**Kick-off: 250 kW floating tidal turbine**

A developer holds one berth in a tidal channel and wants a floating tidal turbine there, to earn from it and to learn the site before paying for more. He fits it to his own mooring and shore cable, so those ends are fixed. We build one a year.

**On station**
- 250 kW at 6.6 kV in a stream of 2.5 m/s, on ebb and flood alike.
- Springs reach 3.5 m/s. It may stop then, but must ride them out.
- Nothing may hang lower than 12 m under the surface.
- The mooring has four chains ending in shackles with 56 mm pins. The shore cable is 60 mm thick, with power cores, earth and fibres, and bends no tighter than 900 mm radius.
- Only a workboat attends. Its 20 mm line pulls 25 kN. Boats lie alongside and people come aboard.

**In harbour**
- It is towed in for maintenance over a sill that allows 5.5 m draught, to a berth 40 m long and 9 m wide.
- The quay crane lifts 120 t.
- It must float upright both at work and under tow.

**Life**
- Whatever works under water is IP68.
- Five years between dockings.

**Cost**
The build may cost £2.0 million, without mooring and shore cable. With a single unit to carry it, tooling and specially developed machinery count in full.

**Shop**
We are a marine engineering yard with machine, plate, pipe, welding and paint shops. Our plate-cutting table takes 4 by 2 m. Foundries, forges, moulders of rubber, plastics and composites, gear cutters, extruders, heat treaters and the marine and electrical catalogues are all within reach.

Please come back with a layout, the loads behind it, and a verdict on every line above, including those that we miss or can't yet prove.

# The design

## What the stream gives, and how hard it pushes

At 2.5 m/s the sea carries 0.5 × 1,025 × 2.5³ = 8.0 kW/m². If the rotors catch 35% and 90% of that reaches the cable, 250 kW needs 99 m². Two 8 m rotors sweep 100.5 m².

With a thrust coefficient of 0.81, each rotor is pushed by 0.5 × 1,025 × 2.5² × 50.3 × 0.81 = 130 kN. That load sizes legs, hinges and mooring. The other cases are the launch lift, spring tides and the tow.

## Layout against the brief's limits

| Question | Chosen | Rejected, and why |
|---|---|---|
| Rotors | two of 8 m, turning opposite ways | one of 11.3 m: with its top at the same depth, its lowest tip hangs 13.6 m below the axis |
| Leg angle | 40° from plumb | plumb: tips 12.25 m below the axis, and the rotors collide |
| Harbour draught | legs fold forward along the hull | fixed legs draw 10.8 m; legs swung up sideways make it over 16 m wide |
| Turn of the tide | hull swings on a passive turret | fixed heading: four driven pitch bearings, under water |
| Hull | one 2.3 m tube | two 1.63 m tubes: 41% more plate, and no room for 1.2 m cabinets beside an aisle |
| Drive | 1:60 gearbox and 1,500 rpm generator | direct drive: a special 54 kN m machine, against the cost aim |

At 40° the hubs stand 10.6 m apart, so the tips clear each other by 2.6 m. The lowest tip is 10.3 m below the hull's axis.

The tube is 33 m long and displaces about 130 m³, or 134 t of sea water, against 100 t afloat. Half its girth is 3.58 m, which fits our plate table.

## A leg that folds, but doesn't lean on its ram

Each leg turns 90° on two 220 mm pins, 2.85 m out from the hull's axis. The ram, 250 mm bore and 140 mm rod, pulls 708 kN at 210 bar. Its lever is 0.78 m at the shortest, which gives 550 kN m. Leg, nacelle and rotor weigh an estimated 10.7 t. Even in air, with all of it at the nacelle, lifting takes 10.7 × 9.81 × 5.4 × cos 40° = 434 kN m.

The thrust makes 130 × 5.4 = 702 kN m, more than the 629 kN m that the ram can pull there at 210 bar. So two heels on the leg come to rest on steel stops. At 620 mm from the pin they share 1,132 kN, or 28 MPa on their faces. Load-holding valves lock the ram elsewhere in its travel.

The bushes see about 620 kN each, 23 MPa on 220 × 120 mm. They are phenolic laminate, lubricated by the sea.

The leg is a streamlined box of 19 mm plate round a tail tube. At its top, 130 kN × 4.87 m on a section modulus of 9.0 million mm³ gives 70 MPa.

## The tide does the steering

The legs stand 17.2 m behind the turret, so the thrust keeps the bow upstream. No yaw drive is needed, and the blades keep a fixed pitch.

The mooring pulls 260 kN on a 610 mm column. A plain bush near the keel takes about 313 kN, 6 MPa on 640 × 80 mm, and a slewing bearing above steadies it. A slip ring lets the hull turn without end.

The column stays with the mooring. The workboat's line runs over a roller on an A-frame and hauls the column up from below. Horns guide it, a toothed collar stops and clocks it, and four pins with tapered noses latch it.

## 25 rpm in, 1,500 rpm out

| Rotor torque | kN m |
|---|---|
| Needed at 2.5 m/s | 54 |
| Generator, rated / peak | 75 / 114 |
| Gearbox, rated / peak | 80 / 160 |
| Brake on the fast shaft | 150 |

Two taper roller bearings in one oil-filled housing carry thrust and bending, so the gearbox gets torque only, through a floating gear coupling. Fourteen 25 mm pins join hub and shaft without counting on friction. At 160 kN m they see 160,000 / 0.108 / 14 / 491 = 216 MPa in shear.

The nacelle's heat goes into the sea through its own wall. A channel winds over 1.3 m² of shell. An estimated 11 kW at 25 K asks for 330 W/m²K through steel and paint, which is tight. The water films on both sides resist too, so the cooler must be worked out before release, and enlarged if it falls short.

## Pieces and how we make them

For one unit, moulds and dies would fall on a single sale. So nearly everything is cut, rolled and welded from stock plate, and precise faces are machined after welding.

| Family | Material | Process and what it asks |
|---|---|---|
| Hull, legs, nacelle shells | S355 | cut flat, rolled; edges bevelled for full-depth welds |
| Frames, bulkheads, floors, hinge frames | S355 | cut from plate; frames and bulkheads in halves |
| Nacelle heads, foot flanges, turret seats | S355 | cut, welded in, then faced and drilled; spare thickness |
| Main shafts | 42CrMo4 | turned, hobbed, ground |
| Bearing housings | S355 | turned from hollow bar, seats ground in line |
| Hinge, ram and latch pins | stainless 316 | turned |
| Spinner domes, tail caps | S355 | spun |
| Fenders | EPDM | sawn from stock profile |
| Roller | acetal | turned |

We buy the blades (foam-filled glass-epoxy), gearboxes, generators, brakes, bearings, seals, rams, slip ring, converters, transformer, switchgear, hatches and doors.

## Water out, cables through

Four bulkheads with doors and two tank bulkheads divide the hull, and each of the five compartments between the tanks has a bilge pump. Every keel entry has a solid outer fitting, a small cofferdam and an inner gland. If the outer fitting fails, less than 2 litres get in.

Power and control cables leave each nacelle through glands, run in rubber-bushed cleats along the leg, and hang in a slack loop at the hinge. Two hoses and a sensor lead serve each ram.

## Building it, and getting back in

The hull is built in three sections, with seams at 18 and 26 m. Plant slides in on its floors before the seams are closed. Each leg, nacelle, rotor and ram are joined on the ground and pinned into the frame as one. Turret, A-frame, cables and fenders follow.

Pumps, batteries and cabinet modules leave through doors and hatches. The sea seal is split, so its rings can be changed with the rotor in place.

## Check against the brief

| Target | Verdict |
|---|---|
| 250 kW at 2.5 m/s | missed: about 280 kW at the two shafts, so 90% must reach the cable, but 2 × 11 kW of nacelle heat and 2 × 5 kW in the converters leave 248 kW before the transformer. Rotors of 8.2 m would give 280 × (8.2 / 8)² = 294 kW, for 5% more thrust. At the same losses 294 × 248 / 280 = 260 kW reaches the transformer, which leaves 10 kW for its own loss, the plant's needs and any shortfall of the rotors: to be tested |
| 6.6 kV | met, by the transformer |
| Ebb and flood | not shown: the turret lets the hull swing, but the rotors pass over the chains. Their clearance must be worked out from the developer's mooring plan; swinging to be tested |
| 3.5 m/s springs | to be tested: parked above 3.25 m/s (for now 2.5, see below), about 51 kN a rotor (6.8 m² of blade, drag coefficient 1.2) |
| 12 m depth | met: 10.8 m, with an estimated waterline. Even with longer blades and the hull awash, 10.4 + 1.15 = 11.6 m |
| 5.5 m tow draught | met: 4.8 m with the legs 10° short of home, less when home |
| Berth 40 × 9 m | met: 33 × 7.7 m |
| 120 t crane | met: 100 t with 7 t of ballast, an estimate until weighed |
| Chains and cable | chains met: four eyes with 64 mm holes. Cable not shown: the 900 mm bellmouth guides it to 34° from plumb, and its lean in the stream is still to be reckoned |
| 25 kN line | not shown: the column and its fittings weigh about 15 kN in air, which leaves 10 kN for hanging chain and cable. The developer must give their weight; if it is more, the column needs a float or the line a purchase |
| Boats and boarding | fenders, steps and boarding rails fitted, but nothing stops a fall from the round top into the stream. It needs a non-slip walkway with guard rails, whose weight costs some metacentric height; berthing to be tested |
| Upright in both states | to be tested: estimated metacentric height 0.4 m folded, 0.6 m at work |
| IP68 | to be tested, through plugs in each nacelle |
| Five years | to be tested: 217 kg of anodes at 2,000 Ah/kg, 80% used, last 11 years at an estimated 3.5 A; seals unproven, and their makers, like those of bearings and gearboxes, have yet to show five years |
| £2.0 million | not costed; served by stock plate, catalogue drives and the passive turret. Needs a full costing before release, with moulds for both hands of blade |

These weak spots stay open, and the first three need the developer's consent:
- Folded nacelles stay under water, so gearbox work needs the crane or a dock.
- Replacing the transformer means cutting a hull seam open.
- The hull floats lower at the stern, even with the fore tank filled.
- Between 2.5 and 3.25 m/s the rotors run stalled. If the thrust coefficient held, each would take 220 kN and the leg would see 119 MPa. Its fatigue life is still to be proved. Hinges, stops and mooring are reckoned for 130 kN only, so until all are proved at the full running thrust, the rotors must park above 2.5 m/s, which costs output at springs.

The model that follows still lacks these changes. To do next:
1. Fit the longer blades, and rework loads, cooling and clearances. Holds up release.
2. Draw the walkway, and work out the metacentric heights again. Holds up release.
3. Set the lower parking speed in the controls, and prove the leg's fatigue life at the thrust of 2.5 m/s. Holds up release; the proofs at the full running thrust can follow.

design.py (build123d, millimetres) builds the pieces and their assembly, and ends with product, the parts list, where each made piece names the folder of its shop programs. Its other words: bodies: what moves as one, the first standing still; joins: how the copies of a body hold; joints: a tree, each at 0 in the pose drawn; stops: copies that meet at the end of a range; loops: pins that close a linkage; couples: gears, screws, belts and cables; cables: drawn only; order: each copy with the way it comes from, and how far; show: about six seconds of the product at work; stands: false if it is held, hung or bolted down; yearly: how many are made in a year; spec: the ratings, loads, sizes and flows of such a product; drives: what moves each axis; tools: tool points with their payload; balances: it walks, flies, swims or balances; tolerances: datums, sizes and fits that matter, by piece. Part 1 of 6:

FILE: design.py
import math

from build123d import *


# Plate as stocked
T6, T10, T13, T19, T25, T38, T51, T76, T102 = 6.35, 9.53, 12.7, 19.05, 25.4, 38.1, 50.8, 76.2, 101.6
FIT_UP = 0.1  # gap at a welded seam
# Main butts are bevelled and welded right through: on a backing in the legs, elsewhere gouged and sealed from behind. The weld metal is left out
V_BEVEL, WIDE_BEVEL, ROOT_FACE = 30, 45, 2  # degrees on each edge of a deep groove; on an edge that meets a plate, or in a shallow groove
CLEAR = {6: 6.6, 10: 11, 12: 13.5, 16: 17.5, 20: 22, 24: 25}  # clearance holes
PITCH = {6: 1, 10: 1.5, 12: 1.75, 16: 2, 20: 2.5, 24: 3}
LEAD_IN, CENTRE_DEPTH = 1, 7
THREAD_DEPTH = {12: 24, 16: 32, 20: 34, 24: 35}  # of blind holes
FACING, PILOT_L = 2, 5  # depth of a seat, and of a seat with a pilot, that is machined after welding
FACED_T = 47  # flanges of 2 inch plate are faced to this, and drilled, after welding

# Hull. y runs aft from the nose plate; heights count from the hull's axis
HULL_R, HULL_L = 1150, 33000
HULL_T = T19
INSIDE_R = HULL_R - HULL_T
CONE_L, NOSE_R, NOSE_RISE = 3000, 350, 300
STRAKE, END_STRAKE = 2000, 1000  # in halves, to suit the laser's table
FRAME_PITCH, FRAME_DEPTH, FIRST_FRAME = 1000, 150, 3500
WEB_FRAMES = (27500, 28500, 29300, 30500, 32500)  # heavy frames under the hinge frames, the aft lifting lugs and the ram lugs
HANGER_X, HANGER_W, HANGER_Z, HANGER_TOP = 765, 25, 60, 330  # each frame's hook for the cables
TANK_BULKHEADS, MANHOLE_D, MANHOLE_Z = (3500, 31500), 600, 450  # trim tanks fore and aft
DOOR_BULKHEADS = (9500, 12500, 18500, 25500)
DOOR_W, DOOR_H, DOOR_Z = 600, 1100, 50
TRANSIT_X, TRANSIT_Z, TRANSIT_D = 830, 200, 260
FLOOR_Z, FLOOR_W, FLOOR_L = -700, 1360, 2995
SECTION_SEAMS = (18000, 26000)  # the hull is built in three sections
GLAND_SPREAD, GLAND_PITCH = 8, 600  # degrees each side of the crown, and along the hull
DECK_GLANDS, LEG_GLANDS, RAM_GLANDS = 13000, 27000, 31000
BOSS_D, BOSS_L, BOSS_PROUD, GLAND_THREAD, GLAND_LEAD, GLAND_H = 177.8, 90, 40, 110, 2, 80
# Whatever passes the keel passes a cofferdam of its own: a solid fitting shuts its outer end, and a gland its inner one
COFFER_L, COFFER_BORE, COFFER_THREAD, COFFER_SPOT, STIFFENER_H = 260, 107.8, 60, 32, 240
OUTLET_YS, OUTLET_Z, OUTLET_LEAN = (7750, 9750, 21750, 29750), 1750, 20  # bilge outlets: stations, place in their strakes, degrees left of the crown
MAIN_CABLE, FEEDER, BILGE_HOSE, LINE, LEAD, TRIPLE_PCD = 60, 42, 46, 22, 12, 64  # diameters of cables and hoses

# Coolers. The coolant runs in a winding channel on the shell itself: 1.5 m2 in a nacelle pass 11 kW at 25 K over the sea, through steel and paint
CHANNELS, CHANNEL_PITCH, CHANNEL_RIB, COOLER_LAP = 12, 125, T25, 8  # flat bars part the channels, and a cover closes them
PORT_THREAD, PORT_PITCH, PORT_HOLE, PORT_BOSS_L = 20.955, 1.814, 40, 25  # ISO 228 G1/2 ports, in welded bosses
WELD_SLOT = (80, 12)  # a plate is welded through these to what lies behind it
COOLER_Z, COOLER_L = -500, 1160  # in a nacelle
KEEL_COOLER_YS, KEEL_COOLER_L = (20000, 21000), 900  # one for each converter's 5 kW, between the frames

# Deck
BOLLARD_Y, BOLLARD_R, BOLLARD_FOOT, BOLLARD_TOP = 3200, 130, 1000, 1500
HORN_D, HORN_L, HORN_Z = 127, 590, 1370
HATCH_Y, HATCH_R, HATCH_FOOT, HATCH_TOP, HATCH_DOGS, HATCH_BAND = 5000, 300, 1050, 1530, 6, 1500
ACCESS_Y, ACCESS_R, ACCESS_FOOT, ACCESS_TOP, ACCESS_DOGS = 23000, 470, 990, 2170, 8
ACCESS_BANDS, BAND_W = (1550, 2020), 80
RIM_H, LID_T, LID_SKIRT, LID_LAP = 100, 18, 50, 18
LID_HINGE, LID_HINGE_Z, LID_OPENS = 60, 40, 100  # behind the rim; degrees
HANDLE_D, HANDLE_W, HANDLE_H, HANDLE_BEND = 19.05, 220, 90, 35
VENT_D, VENT_T, VENT_Z, VENT_BEND, VENT_X, VENT_TOP = 114.3, 6.35, 1300, 210, 720, 1580
KNEE_AHEAD, KNEE_TOP, KNEE_TOE = 90, 1480, 790  # a knee braces the access trunk on each side
AIR_D, AIR_LEAN, AIR_FROM, AIR_BEND, AIR_X, AIR_TOP = 76.2, 15, 1050, 230, 320, 1620  # air pipes: they leave the shell so many degrees left of the crown
AIR_YS = (17000, 27000)  # over the 6.6 kV room; over the hydraulic room
LADDER_W, RUNG_PITCH = 420, 280
LUG_YS, LUG_X, LUG_Z, LUG_R, LUG_HOLE, LUG_FOOT = (12500, WEB_FRAMES[2]), 715, 1080, 110, 80, (520, 880)
TOW_Y, TOW_DROP, TOW_R, TOW_HOLE = 3300, 270, 130, 100
TOW_FOOT = (-250, 1250)  # over a bulkhead and a frame
RAIL_YS, RAIL_D, RAIL_FROM, RAIL_TO = (19500, 20300), 114.3, 38, 76  # degrees above level
STEP_Y, STEP_L, STEP_X, STEP_Z = 21000, 700, 950, 1100
BUTTON_X, BUTTON_Z, BUTTON_HOLES = 870, 950, [(0, -50), (0, 50)]  # stop button, behind the left step
ANODE_YS, ANODE_ANGLE = (4000, 13800), -31
# With 0.36 mm of paint the wetted steel draws about 3.5 A: the anodes in the sea last ten years
KEEL_ANODE_YS, TANK_ANODE, CHEEK_ANODE, LEG_ANODE_Y = (16000, 24000, 32300), (480, -600), (-1640, 380), -2500
NACELLE_ANODE_Z, NACELLE_ANODE_TURN, HUB_ANODE_Y = 535, 40, 340

# Fenders: width, height, base, bore and backing bar of the two profiles; rows in degrees above level
FENDER, SLIM_FENDER = (150, 120, 30, 70, 101.6), (100, 80, 20, 44, 76.2)
FENDER_ROWS, FENDER_START, FENDER_L, SHORT_FENDER_L, FENDER_GAP = (34, 11, -12), 3050, 4000, 2000, 10
FENDER_SCREW_END, FENDER_SCREW_PITCH, FENDER_ACCESS = 200, 1200, 30
STRIP_W, STRIP_END = 38.1, 100  # clamping strip in a fender's hollow

# Turret
TURRET_Y, TRUNK_R, TRUNK_FOOT, TRUNK_TOP, SKIRT_R = 11000, 780, -1320, 1460, 915
TRUNK_BORE = TRUNK_R - T19 - FIT_UP
LID_PCD, LID_BOLTS, RIM_BORE, LID_HOLE = 1440, 12, 1360, 320
SLOT_W, SLOT_L, COVER_W, COVER_L = 430, 1200, 456, 1360  # the way to slip ring and latch pins, between the sills
COVER_BOLTS = [(x, y) for x in (-120, 120) for y in (-640, 640)]
SLEW_Z, SLEW_OD, SLEW_RACE, SLEW_ID, SLEW_H, SLEW_STEP = 820, 1000, 860, 700, 80, 10
SLEW_OUTER_PCD, SLEW_INNER_PCD, SLEW_BOLTS, SLEW_PLAY = 940, 770, 12, 0.2
DECK_SEAT, DECK_BORE, DRAIN_D, DECK_DRAINS, SWIVEL_DRAINS = 1140, 800, 8.5, 1060, 668  # the drains, on their circles, also hold the plates on the mill
SWIVEL_Z, SWIVEL_D, SWIVEL_PLAY = SLEW_Z + SLEW_H + SLEW_STEP, 880, 4
SWIVEL_TOP = SWIVEL_Z - PILOT_L + T51
COLUMN_D, COLUMN_FOOT, COLUMN_TOP = 609.6, -1100, 1140  # 24 inch pipe
LOW_DECK_Z, PAD_OD, PAD_FLANGE, PAD_PCD, PAD_L, PAD_PLAY = -880, 700, 860, 790, 100, 3
SLEEVE_D, SLEEVE_L, SLEEVE_TAPER = 640, 170, 40  # the bush runs on stainless steel
SEAT_D, SEAT_DRAIN_PCD = 1000, 920
TABLE_D, EYE_X, CHAIN_DROP, CHAIN_HOLE = 1060, 380, 110, 64  # for 56 mm shackles; a chain 20 degrees below level clears the trunk
HOIST_X = 255  # eyes for the pick-up line
GUIDE_IN, GUIDE_TIP, GUIDE_H = 215, 235, 200  # four horns lead the column into the bush and the swivel plate
COLLAR_H, TOOTH_W, TOOTH_STRAIGHT, TOOTH_H, TOOTH_PLAY = 60, 120, 20, 80, 1  # the collar stops the column at the pins' height, its tooth clocks it
BELL_D, BELL_R, BELL_L, BELL_THROAT = 430, 900, 500, 84  # the shore cable bends no tighter than 15 diameters
LATCH_D, LATCH_BLOCK, LATCH_L, LATCH_X = 50, 101.6, 110, 312
LATCH_Z = SWIVEL_TOP + LATCH_BLOCK / 2
RING_D, RING_PCD, RING_BODY = 420, 360, 298  # slip ring
MOUNT_D, MOUNT_H = 40, 40  # it rides on the column; two rubber mounts only keep its stator from turning

# A-frame. The workboat's line, 25 kN, comes from ahead over the roller and falls down the turret's axis
AFRAME_Y, AFRAME_TUBE, AFRAME_FOOT_X, AFRAME_HEAD_X, ROLLER_Z = TURRET_Y - 140, 152.4, 320, 215, 2350
SILL_Z, SILL_L = TRUNK_TOP + T19, 1120
BLOCK, BLOCK_L, BLOCK_PLATE, AXLE_D, AXLE_BAR = 190.5, 160, 230, 48.5, 47.625
ROLLER_D, ROLLER_FLANGE, ROLLER_L, ROLLER_RIM = 260, 400, 2 * AFRAME_HEAD_X - BLOCK_L - 2, 16
REFLECTOR_X, REFLECTOR_AHEAD, REFLECTOR_Z, REFLECTOR_D, REFLECTOR_H, REFLECTOR_PCD = -270, 400, 2160, 340, 720, 240
REFLECTOR_SEAMS = (265, 485, 645)

# Hinge frames. In a side's frame x points out from the hinge, y aft and z along the hinge
TILT, HINGE_Y, HINGE_OUT = 40, 28200, 2850
DROOP, SWING = 10, 90  # degrees from lying along the hull: as drawn, and at work
CHEEK_Z, CHEEK_R, CHEEK_FORE, CHEEK_AFT, FLANGE_W, FLANGE_Z = 400, 330, -800, 1150, 220, 380
BEAM, BEAM_L, BEAM_Y, BEAM_OUT = 355.6, 920, -1080, 1335
LASHING_Z, LASHING_L, LASHING_W, LASHING_BOLTS = 375, 290, 130, [(x, -25) for x in (-108, -36, 36, 108)]  # for the transport stay; afloat, its bolts fill the threads
RIB_XS, RIB_H = {"Long": -760, "Short": -490}, 69.85  # ribs and a cover box each cheek in, against the twist from stop and pin
TIE_D, TIE_T, TIE_Z = 165.1, 11.11, -2100
PIN_D, PIN_PLAY, PIN_FLANGE, PIN_FLANGE_T, PIN_PCD, PIN_BOLTS = 220, 0.2, 340, 30, 290, 8
BUSH_OD, BUSH_L, BUSH_FLANGE, BUSH_FLANGE_T, BUSH_PRESS = 250, 120, 340, 12, 0.09
BUSH_BORE, BUSH_DOWEL = PIN_D + 0.6, [(150, 0)]  # the sea lubricates it, and it swells a little; the dowel stops it turning
KNUCKLE_D, KNUCKLE_BORE, KNUCKLE_L, END_FLOAT = 355.6, 241.3, 750, 1
CHEEK_BOSS_D, CHEEK_BOSS_L, THRUST_D, THRUST_H = 406.4, 150, 350, 6  # the bush's flange runs on a raised face
BOSS_CLAMPS = 376  # circle of four holes that hold the boss while it is bored
CHEEK_BOSS_Z = KNUCKLE_L / 2 + BUSH_FLANGE_T + END_FLOAT
HEEL_Z, HEEL_ANGLE, HEEL_L, HEEL_W, HEEL_R, STOP_L, STOP_W = 295, 55, 760, 280, 310, 280, 200
LEVER_Z, LEVER_L, LEVER_ANGLE, LEVER_R, LEVER_HUB_R = 155, 1200, 140, 190, 290
RAM_OUT, RAM_AFT, RAM_OD, RAM_BORE, RAM_ROD, RAM_SHUT, RAM_STROKE, RAM_EYE_W = 1500, 3300, 300, 250, 140, 2540, 1740, 150
RAM_PIN_D, RAM_PIN_PLAY, RAM_PIN_HEAD, RAM_PIN_HEAD_T, RAM_PIN_PCD = 160, 0.6, 260, 20, 220
EYE_BOSS_D, EYE_BOSS_L, RAM_LUG_L = 279.4, 135, 2100  # the lug reaches from frame to frame
EYE_BOSS_Z = RAM_EYE_W / 2 + 1

# Legs. In a leg's frame y points from the nacelle to the hinge and x downstream
LEG_L, LEG_OFFSET, ROOT_Y, ROOT_T, LEG_COURSES = 5400, 420, -450, T76, 3
ROOT_X, ROOT_L, ROOT_W = 10, 1320, 520  # the root plate reaches past the levers' toes
LEVER_FOOT, TOE_L, TOE_H, TOE_R = (-400, 560), 210, 12, 80  # the foot's fore end, on which the thrust pulls, runs out in a soft toe
LEVER_BEVEL = (T51 - ROOT_FACE) / 2  # from each face of the foot
LEG_NOSE_X, LEG_NOSE_R, LEG_TAIL_X, LEG_TAIL_D, LEG_TAIL_T = -200, 220, 560, 114.3, 11.11
NECK = 700  # from the nacelle's axis to its flange
FOOT_OUTLINE = ((-100, -200, 400), (500, 0, 260), (-100, 200, 400))
FOOT_BOLTS = [(x, s * y) for x, y in ((-440, 110), (-400, 340), (-270, 490), (-100, 540), (60, 490), (210, 410), (360, 330), (510, 230), (660, 110)) for s in (1, -1)]
FOOT_DOWELS = [(-20, 520), (-20, -520)]
LEG_SHELL_L = LEG_L + ROOT_Y - ROOT_T - NECK - 2 * FACED_T
LEG_COURSE, BACKING_W, BACKING_SHORT = LEG_SHELL_L / LEG_COURSES, 50, 30  # a strip lies behind each butt, as far as the tail tube
GUSSET_W, GUSSET_H = 270, 600
CLEAT_YS, CLEAT_AT, CLEAT_HOLES = (-3600, -2400, -1200), 110, [(45, 60), (-45, 60)]
CLEAT_BORE = 72  # for a rubber bush
HINGE_CLEAT_R, HINGE_CLEAT_TURN = 265, -15  # on the inner cheek's cover, facing the middle of the cables' swing
HINGE_CLEAT_HOLES = [(x, 160) for x, _ in CLEAT_HOLES]  # it carries them over the flanges and the pin's bolts
COVER_CLEAT, COVER_CLEAT_TURN = (-690, -320), 15  # keeps the right pair behind the flange

# Nacelles. z runs downstream from the leg's centre line, x toward the hinge
NACELLE_R, NACELLE_FRONT, NACELLE_TAIL = 620, -600, 975
NACELLE_IN = NACELLE_FRONT + T51
HEAD_OUT, HEAD_IN, HEAD_LEAD = NACELLE_FRONT + FACING, NACELLE_IN - FACING, 5  # the head's two seats, and the 30 degree lead-in for the O-rings
HEAD_THREAD, SEAT_ROOM = 29, 6
TEST_PORTS, TEST_PLUG = [(-520, 0), (520, 0)], 16  # the closed nacelle is purged and pressure-tested through them
CRADLE_PAD_Z, CRADLE_PAD_L, CRADLE_PAD_ANGLE = -450, 640, 40  # ashore, the nacelle lies on it
SADDLE_ZS, SADDLE_W = (-350, 130), 860
NACELLE_GLANDS, NACELLE_EYE_Z = (-420, -160), 815
NACELLE_GLAND_TURN, CABLE_REACH = {1: -60, -1: 90}, {1: 875, -1: 970}  # right and left: degrees from the leg, and where the cables turn toward it
TAIL_BORE, TAIL_PILOT, TAIL_PLAY, TAIL_COVER_D, TAIL_PCD, TAIL_BOLTS = 1000, 1040, 0.4, 1220, 1170, 20  # the cover is bolted metal to metal
TAIL_RINGS, TAIL_CORD, TAIL_GROOVE_W, TAIL_GROOVE_DEPTH = (1060, 1100), 7, 9.5, 5.3  # bores of its two O-rings, which are squeezed by a quarter
TAIL_CLAMPS = 1020  # circle of holes, inside the O-rings, that hold the ring while it is faced
CAP_CORNER, CAP_STRAIGHT, CAP_GAP = 120, 8, 2  # a cap, which floods, fairs the tail
CAP_POST_D, CAP_POST_PCD, CAP_POSTS = 31.75, 900, 6
SPIN_HOLE = 25  # centres a spun shell on its mandrel
HOUSING_FRONT, HOUSING_BACK, HOUSING_D, HOUSING_BORE, HOUSING_SPIGOT = -885, -460, 410, 279.4, 400
HOUSING_FLANGE, HOUSING_FLANGE_T, HOUSING_PCD, HOUSING_BOLTS = 495.3, 46, 454, 16
FRONT_BEARING, REAR_BEARING = (220, 340, 76), (200, 310, 70)  # ISO 355: 32044 X and 32040 X
FRONT_BEARING_Z, REAR_BEARING_Z = -870, -520  # outer faces of the cones
CUP_SHOULDER, CAGE_ROOM = 310, 15  # behind the front cup, to the bearing maker's abutment sizes
SEAL_SEAT, LINER_D, SEAL_L, SEAL_FLANGE_T, SEAL_SPIGOT_L, SEAL_PCD, SEAL_SCREWS, SEAL_RING = 240, 260, 90, 30, 10, 384, 8, 353  # the sea's seal
OIL_SEAL, EARTH_RING_T = (185, 215, 15), 10  # ISO 6194. The housing is full of oil, 0.3 bar over the sea
OIL_PORT, OIL_PITCH, OIL_THREAD, OIL_SPOT, OIL_SPOT_R, OIL_PORT_Z, UNION_L = 12, 1.5, 16, 25, 198, -497, 157  # ISO 9974-1 M12x1.5 ports on spot faces
BACK_D, BACK_T, BACK_SPIGOT_L, BACK_PCD, BACK_SCREWS = 390, 22, 22, 356, 8  # the bearing cover
CORD, GROOVE_W, GROOVE_DEPTH = 5, 6.6, 3.9  # ISO 3601 O-rings
SHAFT_FLANGE, SHAFT_FLANGE_T, SHAFT_PCD, SHAFT_BOLTS, SHAFT_SPIGOT, SHAFT_SPIGOT_L = 348, 50, 298, 20, 160, 15
NUT_THREAD, NUT_PITCH, NUT_D, NUT_H = 190, 3, 225, 32  # KMT 38
SPLINE_MODULE, SPLINE_TEETH, SPLINE_FROM, SHAFT_END, BACKLASH = 4, 42, -350, -200, 0.2  # a gear coupling: the planet carrier floats on it
NUT_END, LAND_END, WAIST_D, WAIST_Z = -485, -425, 157, (-405, -366)  # the hob runs out in the waist
GEAR_RATIO, GEAR_FLANGE, GEAR_PCD, GEAR_BOLTS, GEAR_FLANGE_T, GEAR_STAGE, GEAR_END = 60, 790, 735, 24, 30, -120, 110
GENERATOR_L, GENERATOR_D, GENERATOR_PCD, GENERATOR_FLANGE_T, FAST_D = 590, 520, 600, 25, 70  # IEC FF600 flange
BRAKE_L, BRAKE_PCD, ENCODER_L, ENCODER_PCD = 120, 440, 60, 190
SHELF_Z, SHELF_EDGE, UNIT_X, UNIT_HOLES = 680, 420, 470, [(0, -110), (0, 110)]  # field module, coolant pump and oil tank, within reach of the tail
INDEX_Z = -385
DOWEL_D, DOWEL_L, DOWEL_HOLE = 20, 40, 20.5  # ISO 2338; tight in one part, with room in the other

# Rotors
ROTOR_Z, ROTOR_R, PARK = -1020, 4000, 2  # parked, the blades stand so many degrees off the leg
SPINNER_R, SPINNER_STRAIGHT, SPINNER_GAP = 600, 110, 35
DOME_BAND = 3  # degrees: the dome is drawn in bands, within 0.2 of its sphere
DOME_VENT_D, DOME_VENT_TILT, DOME_VENT_TURNS = 40, 48, (51, 231)  # degrees from the crown, and round the axis
# The hub is a box: two plates carry the blades' bending past the shaft, and its open sides give the way to all the blade bolts
HUB_HALF, HUB_BACK, HUB_FOOT, HUB_PLATE_Z, HUB_HOLE, HUB_PLATE = 375, 354, 560, 305, 440, (130, 470, 270)
SHAFT_FACE, DRIVE_PLATE = ROTOR_Z - 40, (100, 215, 180)  # plates: half the middle's length, half its width, half the ends' width
# Fourteen pins carry the rotor's torque without friction: 216 MPa in shear at the gearbox's peak of 160 kN m. The dowel in the fifteenth place clocks the hub
SHEAR_D, SHEAR_L, SHEAR_IN, SHEAR_PCD, SHEAR_PLACES = 25, 120, 35, 216, 15  # ISO 8733
SHEAR_HOLE = SHEAR_D - 0.03  # the pins are chilled and pressed in
HUB_CLAMPS = [(x, y) for x in (-260, 260) for y in (-120, 120)]  # holes that hold the drive plate on the mill
SPINNER_HOLE, BAND_L, BAND_ANGLE = 540, 100, 80
ROOT_D, ROOT_PCD, ROOT_BOLTS, ROOT_HOLE = 700, 540, 16, 712
SPINNER_SCREWS, SPINNER_SCREW_Z = (-28, 0, 28), 28  # degrees from the middle of each band
BLADE_ROOT, CUFF_END, BLADE_STEPS = HUB_HALF + T38, 620, 24
# The blades come from a blade moulder: sealed glass-epoxy on a spar, filled with closed-cell foam, with stainless inserts in the root
PITCH_AXIS, CAMBER = 0.42, 0.04  # of the chord. At 25 rpm in 2.5 m/s a rotor gives about 140 kW
BLADE = [  # radius, chord, thickness, twist, share of a circle in the section
    (610, 684, 684, 0, 1), (750, 745, 682, 3, 0.9), (880, 850, 665, 9, 0.65),
    (1020, 1000, 625, 14, 0.35), (1160, 1130, 580, 18, 0.1), (1300, 1190, 535, 20, 0), (1500, 1180, 485, 18, 0),
    (1850, 1120, 410, 14, 0), (2300, 1040, 330, 11, 0), (2850, 940, 255, 8, 0), (3400, 840, 190, 6, 0), (ROTOR_R, 730, 135, 5, 0)]

# Plant: depth across the hull, length, height, and station
PLANT_BACK, PLINTH, PLINTH_T = -600, 60, 12
PLANT = {"Fore pump": (250, 350, 300, 7000), "Switchgear": (650, 800, 1200, 15000), "Transformer": (700, 1400, 1200, 16400),
         "Right converter": (550, 800, 1200, 20000), "Left converter": (550, 800, 1200, 20950), "Control cabinet": (550, 900, 1200, 21950),
         "Battery": (320, 350, 520, ACCESS_Y), "Aft battery": (320, 350, 520, 23800),
         "Hydraulic unit": (650, 1000, 950, 28100), "Accumulators": (500, 1600, 800, 29580)}
FLOORS = {"Fore floor": (6000, FLOOR_L), "Turret floor": (DOOR_BULKHEADS[0] + (T19 + 540) / 2, 540), "Transformer floor": (16000, FLOOR_L), "Converter floor": (21000, FLOOR_L),
          "Landing floor": (23500, FLOOR_L - FRAME_PITCH), "Hydraulic floor": (29000, FLOOR_L)}  # station and length
BATTERY_X = -200  # they lift out through the access trunk
PUMP_X, PUMP_YS = 480, (9780, 17200, 24200, 30200)  # bilge pumps on the aisle's side; with the fore pump, one to each compartment
STRUM, STRUM_AFT = (180, 60, 90), 75  # each pump's strainer lies on the keel, so far behind its floor
SWITCH_X, SWITCH_FOOT, SWITCH_TOP, FLOAT_ZS = -130, 32, 270, (90, 200)  # over the keel: one float starts the pump, one gives the alarm, 250 under the plant's feet
VALVE_AT, OXYGEN_AT = (-100, 580), (-190, -300)  # the shut-off on the accumulators' fore end, and the sensor on top of the hydraulic unit

UP = (Align.CENTER, Align.CENTER, Align.MIN)
DOWN = (Align.CENTER, Align.CENTER, Align.MAX)
CUT = Mode.SUBTRACT


def sin(degrees):
    return math.sin(math.radians(degrees))


def cos(degrees):
    return math.cos(math.radians(degrees))


def tan(degrees):
    return math.tan(math.radians(degrees))


# The hull's axis lies as high as the folded nacelles' tails hang under it
TAIL_OUT = HINGE_OUT + LEG_L * sin(DROOP) + (LEG_OFFSET + NACELLE_TAIL + CAP_GAP + CAP_STRAIGHT) * cos(DROOP)
AXIS_Z = TAIL_OUT * cos(TILT) + (NACELLE_R - CAP_CORNER) * math.sqrt(1 - (cos(DROOP) * cos(TILT)) ** 2) + CAP_CORNER


def ring(count, pcd, start=None):
    """Points on a pitch circle; they straddle the x axis unless a start angle is given."""
    start = 180 / count if start is None else start
    return [(pcd / 2 * cos(start + 360 * k / count), pcd / 2 * sin(start + 360 * k / count)) for k in range(count)]


def rise(radius, offset):
    """How far a circle reaches at that offset from its middle."""
    return math.sqrt(radius ** 2 - offset ** 2)


def tangent(a, b):
    """Where a belt that runs anticlockwise leaves circle a and meets circle b, each (x, y, radius)."""
    way = math.atan2(b[1] - a[1], b[0] - a[0]) - math.acos((a[2] - b[2]) / math.dist(a[:2], b[:2]))
    return [(x + r * math.cos(way), y + r * math.sin(way)) for x, y, r in (a, b)]


def belt(*circles, mode=Mode.ADD):
    """Sketches the outline round circles given anticlockwise; radius 0 is a sharp corner."""
    corners = []
    for a, b in zip(circles, circles[1:] + circles[:1]):
        corners += tangent(a, b)[not a[2]:]
    Polygon(*corners, align=None, mode=mode)
    for x, y, r in circles:
        if r:
            with Locations((x, y)):
                Circle(r, mode=mode)


def holes(points, d):
    with Locations(*points):
        Circle(d / 2, mode=CUT)


def bores(points, d, z0, z1):
    with Locations(*[(x, y, min(z0, z1)) for x, y in points]):
        Cylinder(d / 2, abs(z1 - z0), align=UP, mode=CUT)


def tapped(points, d, z, way, depth=None):
    """Blind threads from the face at z, up or down. The core hole goes three pitches further."""
    depth = depth or THREAD_DEPTH[d]
    bores(points, d, z, z + way * depth)
    bores(points, d - PITCH[d], z, z + way * (depth + 3 * PITCH[d]))


def radial_holes(radius, d, z, angles, reach=60):
    with Locations(*[Pos(0, 0, z) * Rot(0, 0, a) * Pos(radius, 0, 0) * Rot(0, 90, 0) for a in angles]):
        Cylinder(d / 2, reach, mode=CUT)


def disc(d, z0, z1, mode=Mode.ADD):
    with Locations((0, 0, z0)):
        Cylinder(d / 2, z1 - z0, align=UP, mode=mode)


def block(x0, x1, y0, y1, z0, z1, mode=Mode.ADD):
    with Locations(((x0 + x1) / 2, (y0 + y1) / 2, (z0 + z1) / 2)):
        Box(abs(x1 - x0), abs(y1 - y0), abs(z1 - z0), mode=mode)


def half_section(profile):
    """The section of a turned piece, from (diameter, z) corners."""
    with BuildSketch(Plane.XZ) as section:
        Polygon(*[(d / 2, z) for d, z in profile], align=None)
    return section.sketch


def arc_section(radius, wall, angle=360):
    """The section of a rolled plate, with the middle of its arc on +x."""
    with BuildSketch() as section:
        Circle(radius)
        Circle(radius - wall, mode=CUT)
        if angle < 360:
            Polygon((0, 0), *[(2 * radius * cos(k * angle / 4), 2 * radius * sin(k * angle / 4)) for k in range(-2, 3)], align=None, mode=Mode.INTERSECT)
    return section.sketch


BEVEL_DEPTH = T19 - ROOT_FACE


def end_bevel(radius, z, way, angle, reach=30):
    """The section of what a bevel takes from the outside of a shell's end at z; the shell lies that way from it."""
    root = radius - BEVEL_DEPTH
    return half_section([(2 * (root + r), z + way * along * tan(angle)) for r, along in ((-1, -1), (reach, -1), (reach, reach))])


def bevel_sides(radius, length):
    """Bevels the two long edges of a half shell from outside."""
    with BuildSketch(mode=Mode.PRIVATE) as wedges:
        for s in (1, -1):
            Polygon(*[(x * tan(V_BEVEL), s * (radius - BEVEL_DEPTH + y)) for x, y in ((-1, -1), (T19, T19), (-1, T19))][::s], align=None)
    extrude(wedges.sketch, length, mode=CUT)


def dish(radius, corner, straight):
    """The section of a spun shell: its rim on z = 0, its crown toward -z."""
    with BuildSketch(Plane.XZ) as section:
        for t, mode in ((0, Mode.ADD), (T6, CUT)):
            with Locations((radius - t, t - straight - corner)):
                RectangleRounded(3 * radius, 3 * radius, corner - t, align=(Align.MAX, Align.MIN), mode=mode)
        with Locations((SPIN_HOLE / 2, 0)):
            Rectangle(radius, 2 * radius, align=(Align.MIN, Align.MAX), mode=Mode.INTERSECT)
    return section.sketch


def square_cut(radius, edge, beyond=None):
    """What is cut from a plate before it is rolled: its edge, (radians, z), stands square to the plate.
    The edge is a closed curve, or an open one with all taken away as far as z = beyond."""
    outlines = []
    for x in (0.3 * radius, 1.1 * radius):
        points = [Vector(x, x * math.tan(a), z) for a, z in edge]
        closed = beyond is None
        curve = Edge.make_spline(points, periodic=closed, parameters=list(range(len(points) + closed)))
        back = [] if closed else [points[-1], Vector(x, points[-1].Y, beyond), Vector(x, points[0].Y, beyond), points[0]]
        outlines.append(Wire([curve, *(Edge.make_line(a, b) for a, b in zip(back, back[1:]))]))
    return Solid.make_loft(outlines, ruled=True)


def opening(inside, d, z, angle=0):
    """Cuts the opening for a tube of diameter d that stands radially in a shell of that inside radius."""
    edge = [(math.asin(x / inside), z + y) for x, y in ring(48, d + 2 * FIT_UP)]
    add(square_cut(inside + T19, edge).rotate(Axis.Z, angle), mode=CUT)


def annulus(outer, inner, thickness, points=(), d=0):
    with BuildPart() as part:
        with BuildSketch():
            Circle(outer / 2)
            if inner:
                Circle(inner / 2, mode=CUT)
            if points:
                holes(points, d)
        extrude(amount=thickness)
    return part.part


def pipe(d, wall, length):
    with BuildPart() as part:
        extrude(arc_section(d / 2, wall), length)
    return part.part


def box_section(size, wall):
    with BuildSketch() as section:
        RectangleRounded(size, size, 2 * wall)
        RectangleRounded(size - 2 * wall, size - 2 * wall, wall, mode=CUT)
    return section.sketch


def mitred(section, length, start=0, end=0):
    """A sawn length along z; each cut is turned about y by its angle."""
    with BuildPart() as part:
        extrude(section, 2 * length, both=True)
        split(bisect_by=Plane((0, 0, 0), z_dir=(-sin(start), 0, cos(start))))
        split(bisect_by=Plane((0, 0, length), z_dir=(sin(end), 0, -cos(end))))
    return part.part


def strip(length, width, thickness):
    with BuildPart() as part:
        block(0, length, 0, width, 0, thickness)
    return part.part


def degrees_of(arc, radius):
    return math.degrees(arc / radius)


def windows(radius, wall, cuts):
    """Cuts a rolled plate; each window: its middle and width along the arc, and its two ends."""
    for middle, width, z0, z1 in cuts:
        sector = arc_section(radius + 1, wall + 2, degrees_of(width, radius - wall / 2))
        extrude(Pos(0, 0, z0) * Rot(0, 0, degrees_of(middle, radius - wall / 2)) * sector, z1 - z0, mode=CUT)


# ---------------------------------------------------------------- coolers

CHANNEL_W = CHANNEL_PITCH - CHANNEL_RIB
COOLER_W = CHANNELS * CHANNEL_PITCH + CHANNEL_RIB
CHANNEL_MIDDLES = [(k - (CHANNELS - 1) / 2) * CHANNEL_PITCH for k in range(CHANNELS)]
COOLER_RIBS = [middle + CHANNEL_PITCH / 2 for middle in CHANNEL_MIDDLES[:-1]]
PORT_Z = CHANNEL_RIB + CHANNEL_W / 2
WALL_COOLER, KEEL_COOLER = (NACELLE_R - T19 - FIT_UP, COOLER_L), (INSIDE_R - FIT_UP, KEEL_COOLER_L)  # radius and length


def cooler_end(radius, length):
    with BuildPart() as part:
        extrude(arc_section(radius, T6, degrees_of(COOLER_W, radius - T6 / 2)), CHANNEL_RIB)
    return part.part


def cooler_bar(radius, length, gap=0):
    """A side reaches from end to end; a rib leaves a gap, through which the coolant turns."""
    with BuildPart() as part:
        with BuildSketch():
            Rectangle(T6, CHANNEL_RIB)
        extrude(amount=length - 2 * CHANNEL_RIB - gap)
    return part.part


def cover_of(radius, length):
    """A cooler's cover: its radius, its slots over the ribs, and the angles of its two ports."""
    cover = rise(radius, CHANNEL_RIB / 2) - T6
    shrink = (cover - T10 / 2) / (radius - T6 / 2)
    slots = [(rib * shrink, WELD_SLOT[1], z - WELD_SLOT[0] / 2, z + WELD_SLOT[0] / 2) for rib in COOLER_RIBS for z in (0.3 * length, 0.7 * length)]
    return cover, slots, [degrees_of(CHANNEL_MIDDLES[k], radius - T6 / 2) for k in (0, -1)]


def cooler_cover(radius, length):
    cover, slots, ports = cover_of(radius, length)
    with BuildPart() as part:
        extrude(Pos(0, 0, COOLER_LAP) * arc_section(cover, T10, degrees_of(COOLER_W - 2 * COOLER_LAP, radius - T6 / 2)), length - 2 * COOLER_LAP)
        windows(cover, T10, slots)
        radial_holes(cover, PORT_HOLE, PORT_Z, ports)
    return part.part


PORT_BOSS_D = PORT_HOLE - 2 * FIT_UP


def make_port_boss():
    """Its sealing face lies at z = 0. It is tapped once it is welded into its cover."""
    with BuildPart() as part:
        disc(PORT_BOSS_D, -PORT_BOSS_L, 0)
        chamfer(part.edges().filter_by(GeomType.CIRCLE), LEAD_IN)
        disc(PORT_THREAD, -PORT_BOSS_L, 0, CUT)
    return part.part


def make_wall_cooler_end():
    return cooler_end(*WALL_COOLER)


def make_wall_cooler_side():
    return cooler_bar(*WALL_COOLER)


def make_wall_cooler_rib():
    return cooler_bar(*WALL_COOLER, CHANNEL_W)


def make_wall_cooler_cover():
    return cooler_cover(*WALL_COOLER)


def make_keel_cooler_end():
    return cooler_end(*KEEL_COOLER)


def make_keel_cooler_side():
    return cooler_bar(*KEEL_COOLER)


def make_keel_cooler_rib():
    return cooler_bar(*KEEL_COOLER, CHANNEL_W)


def make_keel_cooler_cover():
    return cooler_cover(*KEEL_COOLER)


# ---------------------------------------------------------------- hull

def make_shell(length=STRAKE, openings=()):
    """Half a strake, bevelled all round. Openings: (diameter, z, angle)."""
    with BuildPart() as part:
        extrude(arc_section(HULL_R, HULL_T, 180), length)
        for z, way in ((0, 1), (length, -1)):
            revolve(Rot(0, 0, 180) * end_bevel(HULL_R, z, way, V_BEVEL), mode=CUT)
        bevel_sides(HULL_R, length)
        for d, z, angle in openings:
            opening(INSIDE_R, d, z, angle)
    return part.part


def make_end_shell():
    return make_shell(END_STRAKE)


def make_bollard_shell():
    return make_shell(END_STRAKE, [(2 * BOLLARD_R, BOLLARD_Y - CONE_L, 0)])


def make_hatch_shell():
    return make_shell(STRAKE, [(2 * HATCH_R, STRAKE / 2, 0)])


def make_turret_shell():
    return make_shell(STRAKE, [(2 * TRUNK_R, STRAKE / 2, 0)])


def make_access_shell():
    return make_shell(STRAKE, [(2 * ACCESS_R, STRAKE / 2, 0)])


def make_gland_shell():
    return make_shell(STRAKE, [(BOSS_D, (STRAKE + k * GLAND_PITCH) / 2, s * GLAND_SPREAD) for k in (-1, 1) for s in (-1, 1)])


def make_outlet_shell():
    return make_shell(STRAKE, [(BOSS_D, OUTLET_Z, -OUTLET_LEAN)])


def make_vent_shell():
    return make_shell(STRAKE, [(AIR_D, STRAKE / 2, -AIR_LEAN)])


# The nose is a round cone whose axis climbs toward the bow
CONE_TIP, CONE_BASE = NOSE_R - 12, HULL_R + 4  # a ledge for the nose plate's fillet; the slightly oval butt meets the hull's root face
CONE_ABOVE = math.degrees(math.atan((CONE_BASE - NOSE_RISE - CONE_TIP) / CONE_L))
CONE_BELOW = math.degrees(math.atan((CONE_BASE + NOSE_RISE - CONE_TIP) / CONE_L))
CONE_HALF, CONE_CLIMB = (CONE_BELOW + CONE_ABOVE) / 2, (CONE_BELOW - CONE_ABOVE) / 2
APEX_Y = -2 * CONE_TIP / (tan(CONE_ABOVE) + tan(CONE_BELOW))
APEX_Z = NOSE_RISE + CONE_TIP + APEX_Y * tan(CONE_ABOVE)
CONE_FROM, CONE_TO = 1100, 4600  # along its axis from the apex, before the ends are trimmed


def cone_place(turn):
    return Plane((0, APEX_Y, AXIS_Z + APEX_Z), x_dir=(0, cos(CONE_CLIMB), -sin(CONE_CLIMB)), z_dir=(0, sin(CONE_CLIMB), cos(CONE_CLIMB))).location * Rot(turn, 0, 0)


def cone_station(turn, y):
    """The plane across the hull at that station, as a cone plate sees it."""
    return Plane(cone_place(turn).inverse() * Plane((0, y, AXIS_Z), x_dir=(sin(turn), 0, -cos(turn)), z_dir=(0, 1, 0)).location)


def cone_edge(way):
    """The face of a long edge: x runs along the outside of the cone, and z into the plate."""
    out, into = Vector(0, -way * sin(45), cos(45)), Vector(0, way * cos(45), sin(45))
    return Plane((0, 0, 0), x_dir=out * sin(CONE_HALF) + Vector(cos(CONE_HALF), 0, 0), z_dir=into)


def make_cone_plate(turn):
    """A quarter of the nose, rolled; its crown lies toward +z. Its ends are square to the plate; its long seams are bevelled inside and ground flush outside."""
    outside, inside = ([(x, x * tan(CONE_HALF) - t / cos(CONE_HALF)) for x in (CONE_FROM, CONE_TO)] for t in (0, HULL_T))
    with BuildPart() as part:
        with BuildSketch(Plane.XY.rotated((45, 0, 0))):
            Polygon(*inside, *outside[::-1], align=None)
        revolve(axis=Axis.X, revolution_arc=90)
        for skin, end in ((outside, -cone_station(turn, T19)), (inside, cone_station(turn, CONE_L - FIT_UP))):
            offcut = Face.revolve(Rot(40, 0, 0) * Edge.make_line(*skin), 100, Axis.X).split(end)
            thicken(offcut, 2 * HULL_T, both=True, mode=CUT)
            split(bisect_by=end.offset(1), keep=Keep.BOTTOM)
        for way in (1, -1):
            split(bisect_by=Plane(cone_edge(way).location * Pos(0, way * ROOT_FACE) * Rot(way * V_BEVEL, 0, 0)))
    return part.part


def make_upper_cone_plate():
    return make_cone_plate(0)


def make_right_cone_plate():
    return make_cone_plate(90)


def make_lower_cone_plate():
    return make_cone_plate(180)


def make_left_cone_plate():
    return make_cone_plate(270)


def make_nose_plate():
    return annulus(2 * NOSE_R, 0, T19)


def half_disc():
    Circle(INSIDE_R - FIT_UP)
    Rectangle(2 * HULL_R, 2 * HULL_R, align=(Align.MIN, Align.CENTER), mode=Mode.INTERSECT)


def middle_bevel(thickness):
    """Angle and depth of the bevels, from both faces, where the halves of a frame or bulkhead meet."""
    return WIDE_BEVEL if thickness <= T19 else V_BEVEL, (thickness - ROOT_FACE) / 2


def bevel_middle(thickness):
    angle, depth = middle_bevel(thickness)
    with BuildSketch(Plane.XZ, mode=Mode.PRIVATE) as wedges:
        for z, way in ((0, 1), (thickness, -1)):
            Polygon(*[(0, z), (depth * tan(angle), z), (0, z + way * depth)][::way], align=None)
    extrude(wedges.sketch, HULL_R, both=True, mode=CUT)


def ring_frame(thickness):
    with BuildPart() as part:
        with BuildSketch(mode=Mode.PRIVATE) as room:
            Circle(INSIDE_R - FRAME_DEPTH)
            with Locations((0, FLOOR_Z)):
                Rectangle(2 * HULL_R, 2 * HULL_R, align=(Align.CENTER, Align.MIN), mode=Mode.INTERSECT)
        with BuildSketch():
            half_disc()
            add(room.sketch, mode=CUT)
            with Locations((HANGER_X, HANGER_Z - 40)):
                Rectangle(INSIDE_R - 100 - HANGER_X, 40, align=Align.MIN)
                Rectangle(HANGER_W, HANGER_TOP - HANGER_Z + 40, align=Align.MIN)
            holes([(0, -INSIDE_R)], 120)  # limber hole
            holes([(280, -890)], 180)
        extrude(amount=thickness)
        bevel_middle(thickness)
    return part.part


def make_ring_frame():
    return ring_frame(T19)


def make_web_frame():
    return ring_frame(T76)


def make_transom():
    with BuildPart() as part:
        with BuildSketch():
            half_disc()
        extrude(amount=T19)
        bevel_middle(T19)
    return part.part


def make_tank_bulkhead():
    with BuildPart() as part:
        with BuildSketch():
            half_disc()
            holes([(0, MANHOLE_Z)], MANHOLE_D)
        extrude(amount=T19)
        bevel_middle(T19)
    return part.part


def make_door_bulkhead():
    with BuildPart() as part:
        with BuildSketch():
            half_disc()
            with Locations((0, DOOR_Z)):
                SlotOverall(DOOR_H, DOOR_W, rotation=90, mode=CUT)
            holes([(TRANSIT_X, TRANSIT_Z)], TRANSIT_D + 2 * FIT_UP)
        extrude(amount=T19)
        bevel_middle(T19)
    return part.part


def feet(size):
    """Bolt holes in the plinth of a unit of the plant, about its middle."""
    return [(i * (size[0] / 2 - PLINTH), k * (size[1] + PLINTH) / 2) for i in (-1, 1) for k in (-1, 1)]


PUMP = PLANT["Fore pump"]
STANDING = [(size, BATTERY_X if "battery" in name.lower() else PLANT_BACK + size[0] / 2, size[3]) for name, size in PLANT.items()] + [(PUMP, PUMP_X, y) for y in PUMP_YS]


def floor_under(y):
    return next(name for name, (middle, length) in FLOORS.items() if abs(y - middle) < length / 2)


def floor_holes(name):
    return [(x + dx, y + dy - FLOORS[name][0]) for size, x, y in STANDING if floor_under(y) == name for dx, dy in feet(size)]


def make_floor(name):
    with BuildPart() as part:
        with BuildSketch():
            RectangleRounded(FLOOR_W, FLOORS[name][1], 20)
            holes(floor_holes(name), 16)
        extrude(amount=T19)
    return part.part


def make_gland_boss():
    """Its outer face lies at z = 0."""
    with BuildPart() as part:
        revolve(half_section([(GLAND_THREAD, -BOSS_L), (BOSS_D, -BOSS_L), (BOSS_D, -2), (BOSS_D - 4, 0), (GLAND_THREAD + 2, 0), (GLAND_THREAD, -1)]))
    return part.part


COFFER_SPOT_R = BOSS_D / 2 - FACING


def make_cofferdam():
    """Its outer face lies at z = 0. The plug in its side shows whether the outer fitting weeps."""
    with BuildPart() as part:
        disc(BOSS_D, -COFFER_L, 0)
        chamfer(part.edges().filter_by(GeomType.CIRCLE), 2 * LEAD_IN)
        disc(COFFER_BORE, -COFFER_L, 0, CUT)
        socket = [(0, 0), (GLAND_THREAD + 2 * LEAD_IN, 0), (GLAND_THREAD, LEAD_IN), (GLAND_THREAD, COFFER_THREAD), (0, COFFER_THREAD)]
        for z, way in ((0, -1), (-COFFER_L, 1)):
            revolve(half_section([(d, z + way * depth) for d, depth in socket]), mode=CUT)
        radial_holes(BOSS_D / 2, COFFER_SPOT, -COFFER_L / 2, [0], 2 * FACING)
        radial_holes(BOSS_D / 2, TEST_PLUG, -COFFER_L / 2, [0], BOSS_D / 2)
    return part.part


# ---------------------------------------------------------------- deck

def make_bollard_post():
    with BuildPart() as part:
        extrude(arc_section(BOLLARD_R, T13), BOLLARD_TOP - T13 - BOLLARD_FOOT)
        for angle in (90, 270):
            opening(BOLLARD_R - T13, HORN_D, HORN_Z - BOLLARD_FOOT, angle)
    return part.part


def make_bollard_cap():
    return annulus(2 * BOLLARD_R, 0, T13)


def make_bollard_horn():
    with BuildPart() as part:
        disc(HORN_D, 0, HORN_L)
    return part.part


def make_hatch_coaming():
    return pipe(2 * HATCH_R, T13, HATCH_TOP - HATCH_FOOT)


def make_access_trunk():
    with BuildPart() as part:
        extrude(arc_section(ACCESS_R, T13), ACCESS_TOP - ACCESS_FOOT)
        opening(ACCESS_R - T13, VENT_D, VENT_Z - ACCESS_FOOT)
    return part.part


def make_hatch_band():
    return annulus(2 * HATCH_R + 50, 2 * (HATCH_R + FIT_UP), T19)


def make_access_band():
    return annulus(2 * (ACCESS_R + BAND_W), 2 * (ACCESS_R + FIT_UP), T19)


def bent(points, radius, d, wall=0):
    """Rod or tube along corners in the xz plane."""
    with BuildPart() as part:
        with BuildLine(Plane.XZ) as path:
            FilletPolyline(*points, radius=radius)
        with BuildSketch(Plane(path.line @ 0, z_dir=path.line % 0)):
            Circle(d / 2)
            if wall:
                Circle(d / 2 - wall, mode=CUT)
        sweep(path=path.line)
    return part.part


def make_handle():
    return bent([(-HANDLE_W / 2, 0), (-HANDLE_W / 2, HANDLE_H), (HANDLE_W / 2, HANDLE_H), (HANDLE_W / 2, 0)], HANDLE_BEND, HANDLE_D)


VENT_FROM = ACCESS_R - 100


def make_vent_pipe():
    return bent([(VENT_FROM, 0), (VENT_X, 0), (VENT_X, VENT_TOP - VENT_Z)], VENT_BEND, VENT_D, VENT_T)


AIR_WAY = [(-AIR_FROM * sin(AIR_LEAN), AIR_FROM * cos(AIR_LEAN)), (-AIR_X, AIR_X / tan(AIR_LEAN)), (-AIR_X, AIR_TOP)]


def make_air_pipe():
    """Drawn about the hull's axis."""
    return bent(AIR_WAY, AIR_BEND, AIR_D, VENT_T)


def make_trunk_knee():
    """Drawn about the hull's axis."""
    heel = rise(ACCESS_R + FIT_UP, KNEE_AHEAD - T13 / 2)
    with BuildPart() as part:
        with BuildSketch():
            Polygon((heel, 0), (KNEE_TOE, 0), (KNEE_TOE, rise(HULL_R, KNEE_TOE) + 30), (heel + 30, KNEE_TOP), (heel, KNEE_TOP), align=None)
            Circle(HULL_R + FIT_UP, mode=CUT)
        extrude(amount=T13)
    return part.part


def ladder(top):
    """From the floor to just under a hatch."""
    length = top + RIM_H - 230 - FLOOR_Z - T19
    with BuildPart() as part:
        with BuildSketch():
            Rectangle(LADDER_W, length, align=(Align.CENTER, Align.MIN))
            with Locations(*[(0, 160 + RUNG_PITCH * k) for k in range(int((length - 40) // RUNG_PITCH))]):
                RectangleRounded(LADDER_W - 100, RUNG_PITCH - 35, 20, mode=CUT)
        extrude(amount=T19)
    return part.part


def make_ladder():
    return ladder(ACCESS_TOP)


def make_fore_ladder():
    return ladder(HATCH_TOP)


def make_lifting_lug():
    """Drawn about the hull's axis."""
    with BuildPart() as part:
        with BuildSketch():
            belt(*[(x, rise(HULL_R, x), 0) for x in LUG_FOOT], (LUG_X, LUG_Z, LUG_R))
            Circle(HULL_R + FIT_UP, mode=CUT)
            holes([(LUG_X, LUG_Z)], LUG_HOLE)
        extrude(amount=T51)
    return part.part


def eye_plate(foot, height, radius, hole, thickness):
    """An eye on a straight foot, which runs along x between its two ends."""
    with BuildPart() as part:
        with BuildSketch():
            belt((foot[0], 0, 0), (foot[1], 0, 0), (0, height, radius))
            holes([(0, height)], hole)
        extrude(amount=thickness)
    return part.part


def make_tow_eye():
    return eye_plate(TOW_FOOT, TOW_DROP, TOW_R, TOW_HOLE, T76)


def make_small_eye():
    return eye_plate((-90, 90), 45, 42, 36, T19)


RAIL_R = HULL_R + RAIL_D / 2 + FIT_UP


def make_boarding_rail():
    """Drawn about the hull's axis, from +x."""
    with BuildPart() as part:
        with BuildSketch(Plane.XZ):
            with Locations((RAIL_R, 0)):
                Circle(RAIL_D / 2)
                Circle(RAIL_D / 2 - VENT_T, mode=CUT)
        revolve(revolution_arc=RAIL_TO - RAIL_FROM)
    return part.part


STEP_IN = rise(HULL_R, STEP_Z - T13)


def make_step_plate():
    return strip(STEP_X - STEP_IN, STEP_L, T13)


BUTTON_SCREWS = [(BUTTON_X + x, BUTTON_Z + y) for x, y in BUTTON_HOLES]


def make_step_bracket():
    """Drawn about the hull's axis."""
    with BuildPart() as part:
        with BuildSketch():
            Polygon((STEP_IN + 100, 0), (STEP_X, 0), (STEP_X, STEP_Z - T13), (STEP_IN + 100, STEP_Z - T13), align=None)
            Circle(HULL_R + FIT_UP, mode=CUT)
            holes(BUTTON_SCREWS, 6)
        extrude(amount=T13)
    return part.part


def fender_screws(length):
    count = round((length - 2 * FENDER_SCREW_END) / FENDER_SCREW_PITCH + 0.4)
    return [FENDER_SCREW_END + k * (length - 2 * FENDER_SCREW_END) / count for k in range(count + 1)]

def fender(profile, length):
    """A hollow D profile along x, its base on z = 0."""
    width, height, base, bore, _ = profile
    with BuildPart() as part:
        with BuildSketch(Plane.YZ):
            for w, z, mode in ((width, 0, Mode.ADD), (bore, base, CUT)):
                with BuildLine():
                    Polyline((-w / 2, height - width / 2), (-w / 2, z), (w / 2, z), (w / 2, height - width / 2))
                    RadiusArc((-w / 2, height - width / 2), (w / 2, height - width / 2), w / 2)
                make_face(mode=mode)
        extrude(amount=length)
        points = [(x, 0) for x in fender_screws(length)]
        bores(points, CLEAR[16], 0, base)
        bores(points, FENDER_ACCESS, base + 1, height)
    return part.part


def fender_bar(profile, length):
    with BuildPart() as part:
        block(0, length, -profile[4] / 2, profile[4] / 2, 0, T25)
        bores([(x, 0) for x in fender_screws(length)], 16, 0, T25)
    return part.part


def fender_strip(length):
    with BuildPart() as part:
        block(STRIP_END, length - STRIP_END, -STRIP_W / 2, STRIP_W / 2, 0, T6)
        bores([(x, 0) for x in fender_screws(length)], CLEAR[16], 0, T6)
    return part.part


def make_fender_strip():
    return fender_strip(FENDER_L)


def make_short_fender_strip():
    return fender_strip(SHORT_FENDER_L)


def make_fender():
    return fender(FENDER, FENDER_L)


def make_short_fender():
    return fender(FENDER, SHORT_FENDER_L)


def make_slim_fender():
    return fender(SLIM_FENDER, FENDER_L)


def make_fender_bar():
    return fender_bar(FENDER, FENDER_L)


def make_short_fender_bar():
    return fender_bar(FENDER, SHORT_FENDER_L)


def make_slim_fender_bar():
    return fender_bar(SLIM_FENDER, FENDER_L)


# ---------------------------------------------------------------- turret

TRUNK_COURSE = (TRUNK_TOP - TRUNK_FOOT) / 2
SKIRT_FOOT = TRUNK_FOOT + T19


def make_trunk_plate():
    """The two courses meet at z = 0."""
    with BuildPart() as part:
        extrude(arc_section(TRUNK_R, T19, 180), TRUNK_COURSE)
        revolve(Rot(0, 0, 180) * end_bevel(TRUNK_R, 0, 1, V_BEVEL), mode=CUT)
        bevel_sides(TRUNK_R, TRUNK_COURSE)
    return part.part


def skirt_plate(middle):
    """A quarter of the skirt, its upper edge cut to the hull; middle: degrees from abeam."""
    inside = SKIRT_R - T13
    edge = [(math.radians(a), -rise(HULL_R + FIT_UP, inside * cos(middle + a)) - SKIRT_FOOT) for a in range(-51, 52, 3)]
    with BuildPart() as part:
        extrude(arc_section(SKIRT_R, T13, 90), -SKIRT_FOOT / 2)
        add(square_cut(SKIRT_R, edge, -SKIRT_FOOT), mode=CUT)
    return part.part


def make_skirt_side():
    return skirt_plate(0)


def make_skirt_end():
    return skirt_plate(90)


def make_skirt_ring():
    return annulus(2 * SKIRT_R, 2 * (TRUNK_R + FIT_UP), T19)


def make_trunk_rim():
    return annulus(2 * TRUNK_BORE, RIM_BORE, T38, ring(LID_BOLTS, LID_PCD, 0), 20)


def make_bearing_deck():
    return annulus(2 * TRUNK_BORE, DECK_SEAT + 2 * FIT_UP, T51)


def make_bearing_seat():
    """The slewing bearing sits in a recess that is machined after welding, in line with the bush's seat."""
    with BuildPart() as part:
        disc(DECK_SEAT, 0, T51)
        disc(DECK_BORE, 0, T51, CUT)
        disc(SLEW_OD + SLEW_PLAY, T51 - PILOT_L, T51, CUT)
        bores(ring(SLEW_BOLTS, SLEW_OUTER_PCD), 20, 0, T51)
        bores(ring(8, DECK_DRAINS), DRAIN_D, 0, T51)
    return part.part


def make_lower_deck():
    return annulus(2 * TRUNK_BORE, SEAT_D + 2 * FIT_UP, T76)


def make_bush_seat():
    """Its bore takes the mooring's pull from the bush."""
    with BuildPart() as part:
        disc(SEAT_D, 0, T76)
        disc(PAD_OD, 0, T76, CUT)
        bores(ring(8, SEAT_DRAIN_PCD), DRAIN_D, 0, T76)
        tapped(ring(8, PAD_PCD), 16, 0, 1)
    return part.part


COLLAR_R = COLUMN_D / 2 + FIT_UP + T13


def make_swivel_plate():
    """Its underside, at z = 0, is faced after welding, and leaves a spigot for the slewing bearing. The notch takes the collar's tooth."""
    with BuildPart() as part:
        disc(SWIVEL_D, 0, T51)
        extrude(arc_section(SWIVEL_D / 2, (SWIVEL_D - SLEW_ID + SLEW_PLAY) / 2), PILOT_L, mode=CUT)
        disc(COLUMN_D + SWIVEL_PLAY, 0, T51, CUT)
        notch = arc_section(COLLAR_R + SWIVEL_PLAY / 2, 2 * T13, degrees_of(TOOTH_W + 2 * TOOTH_PLAY, COLLAR_R - T13 / 2))
        extrude(Rot(0, 0, 45) * notch, T51, mode=CUT)
        bores(ring(SLEW_BOLTS, SLEW_INNER_PCD), CLEAR[20], 0, T51)
        bores(ring(8, SWIVEL_DRAINS), DRAIN_D, 0, T51)
    return part.part
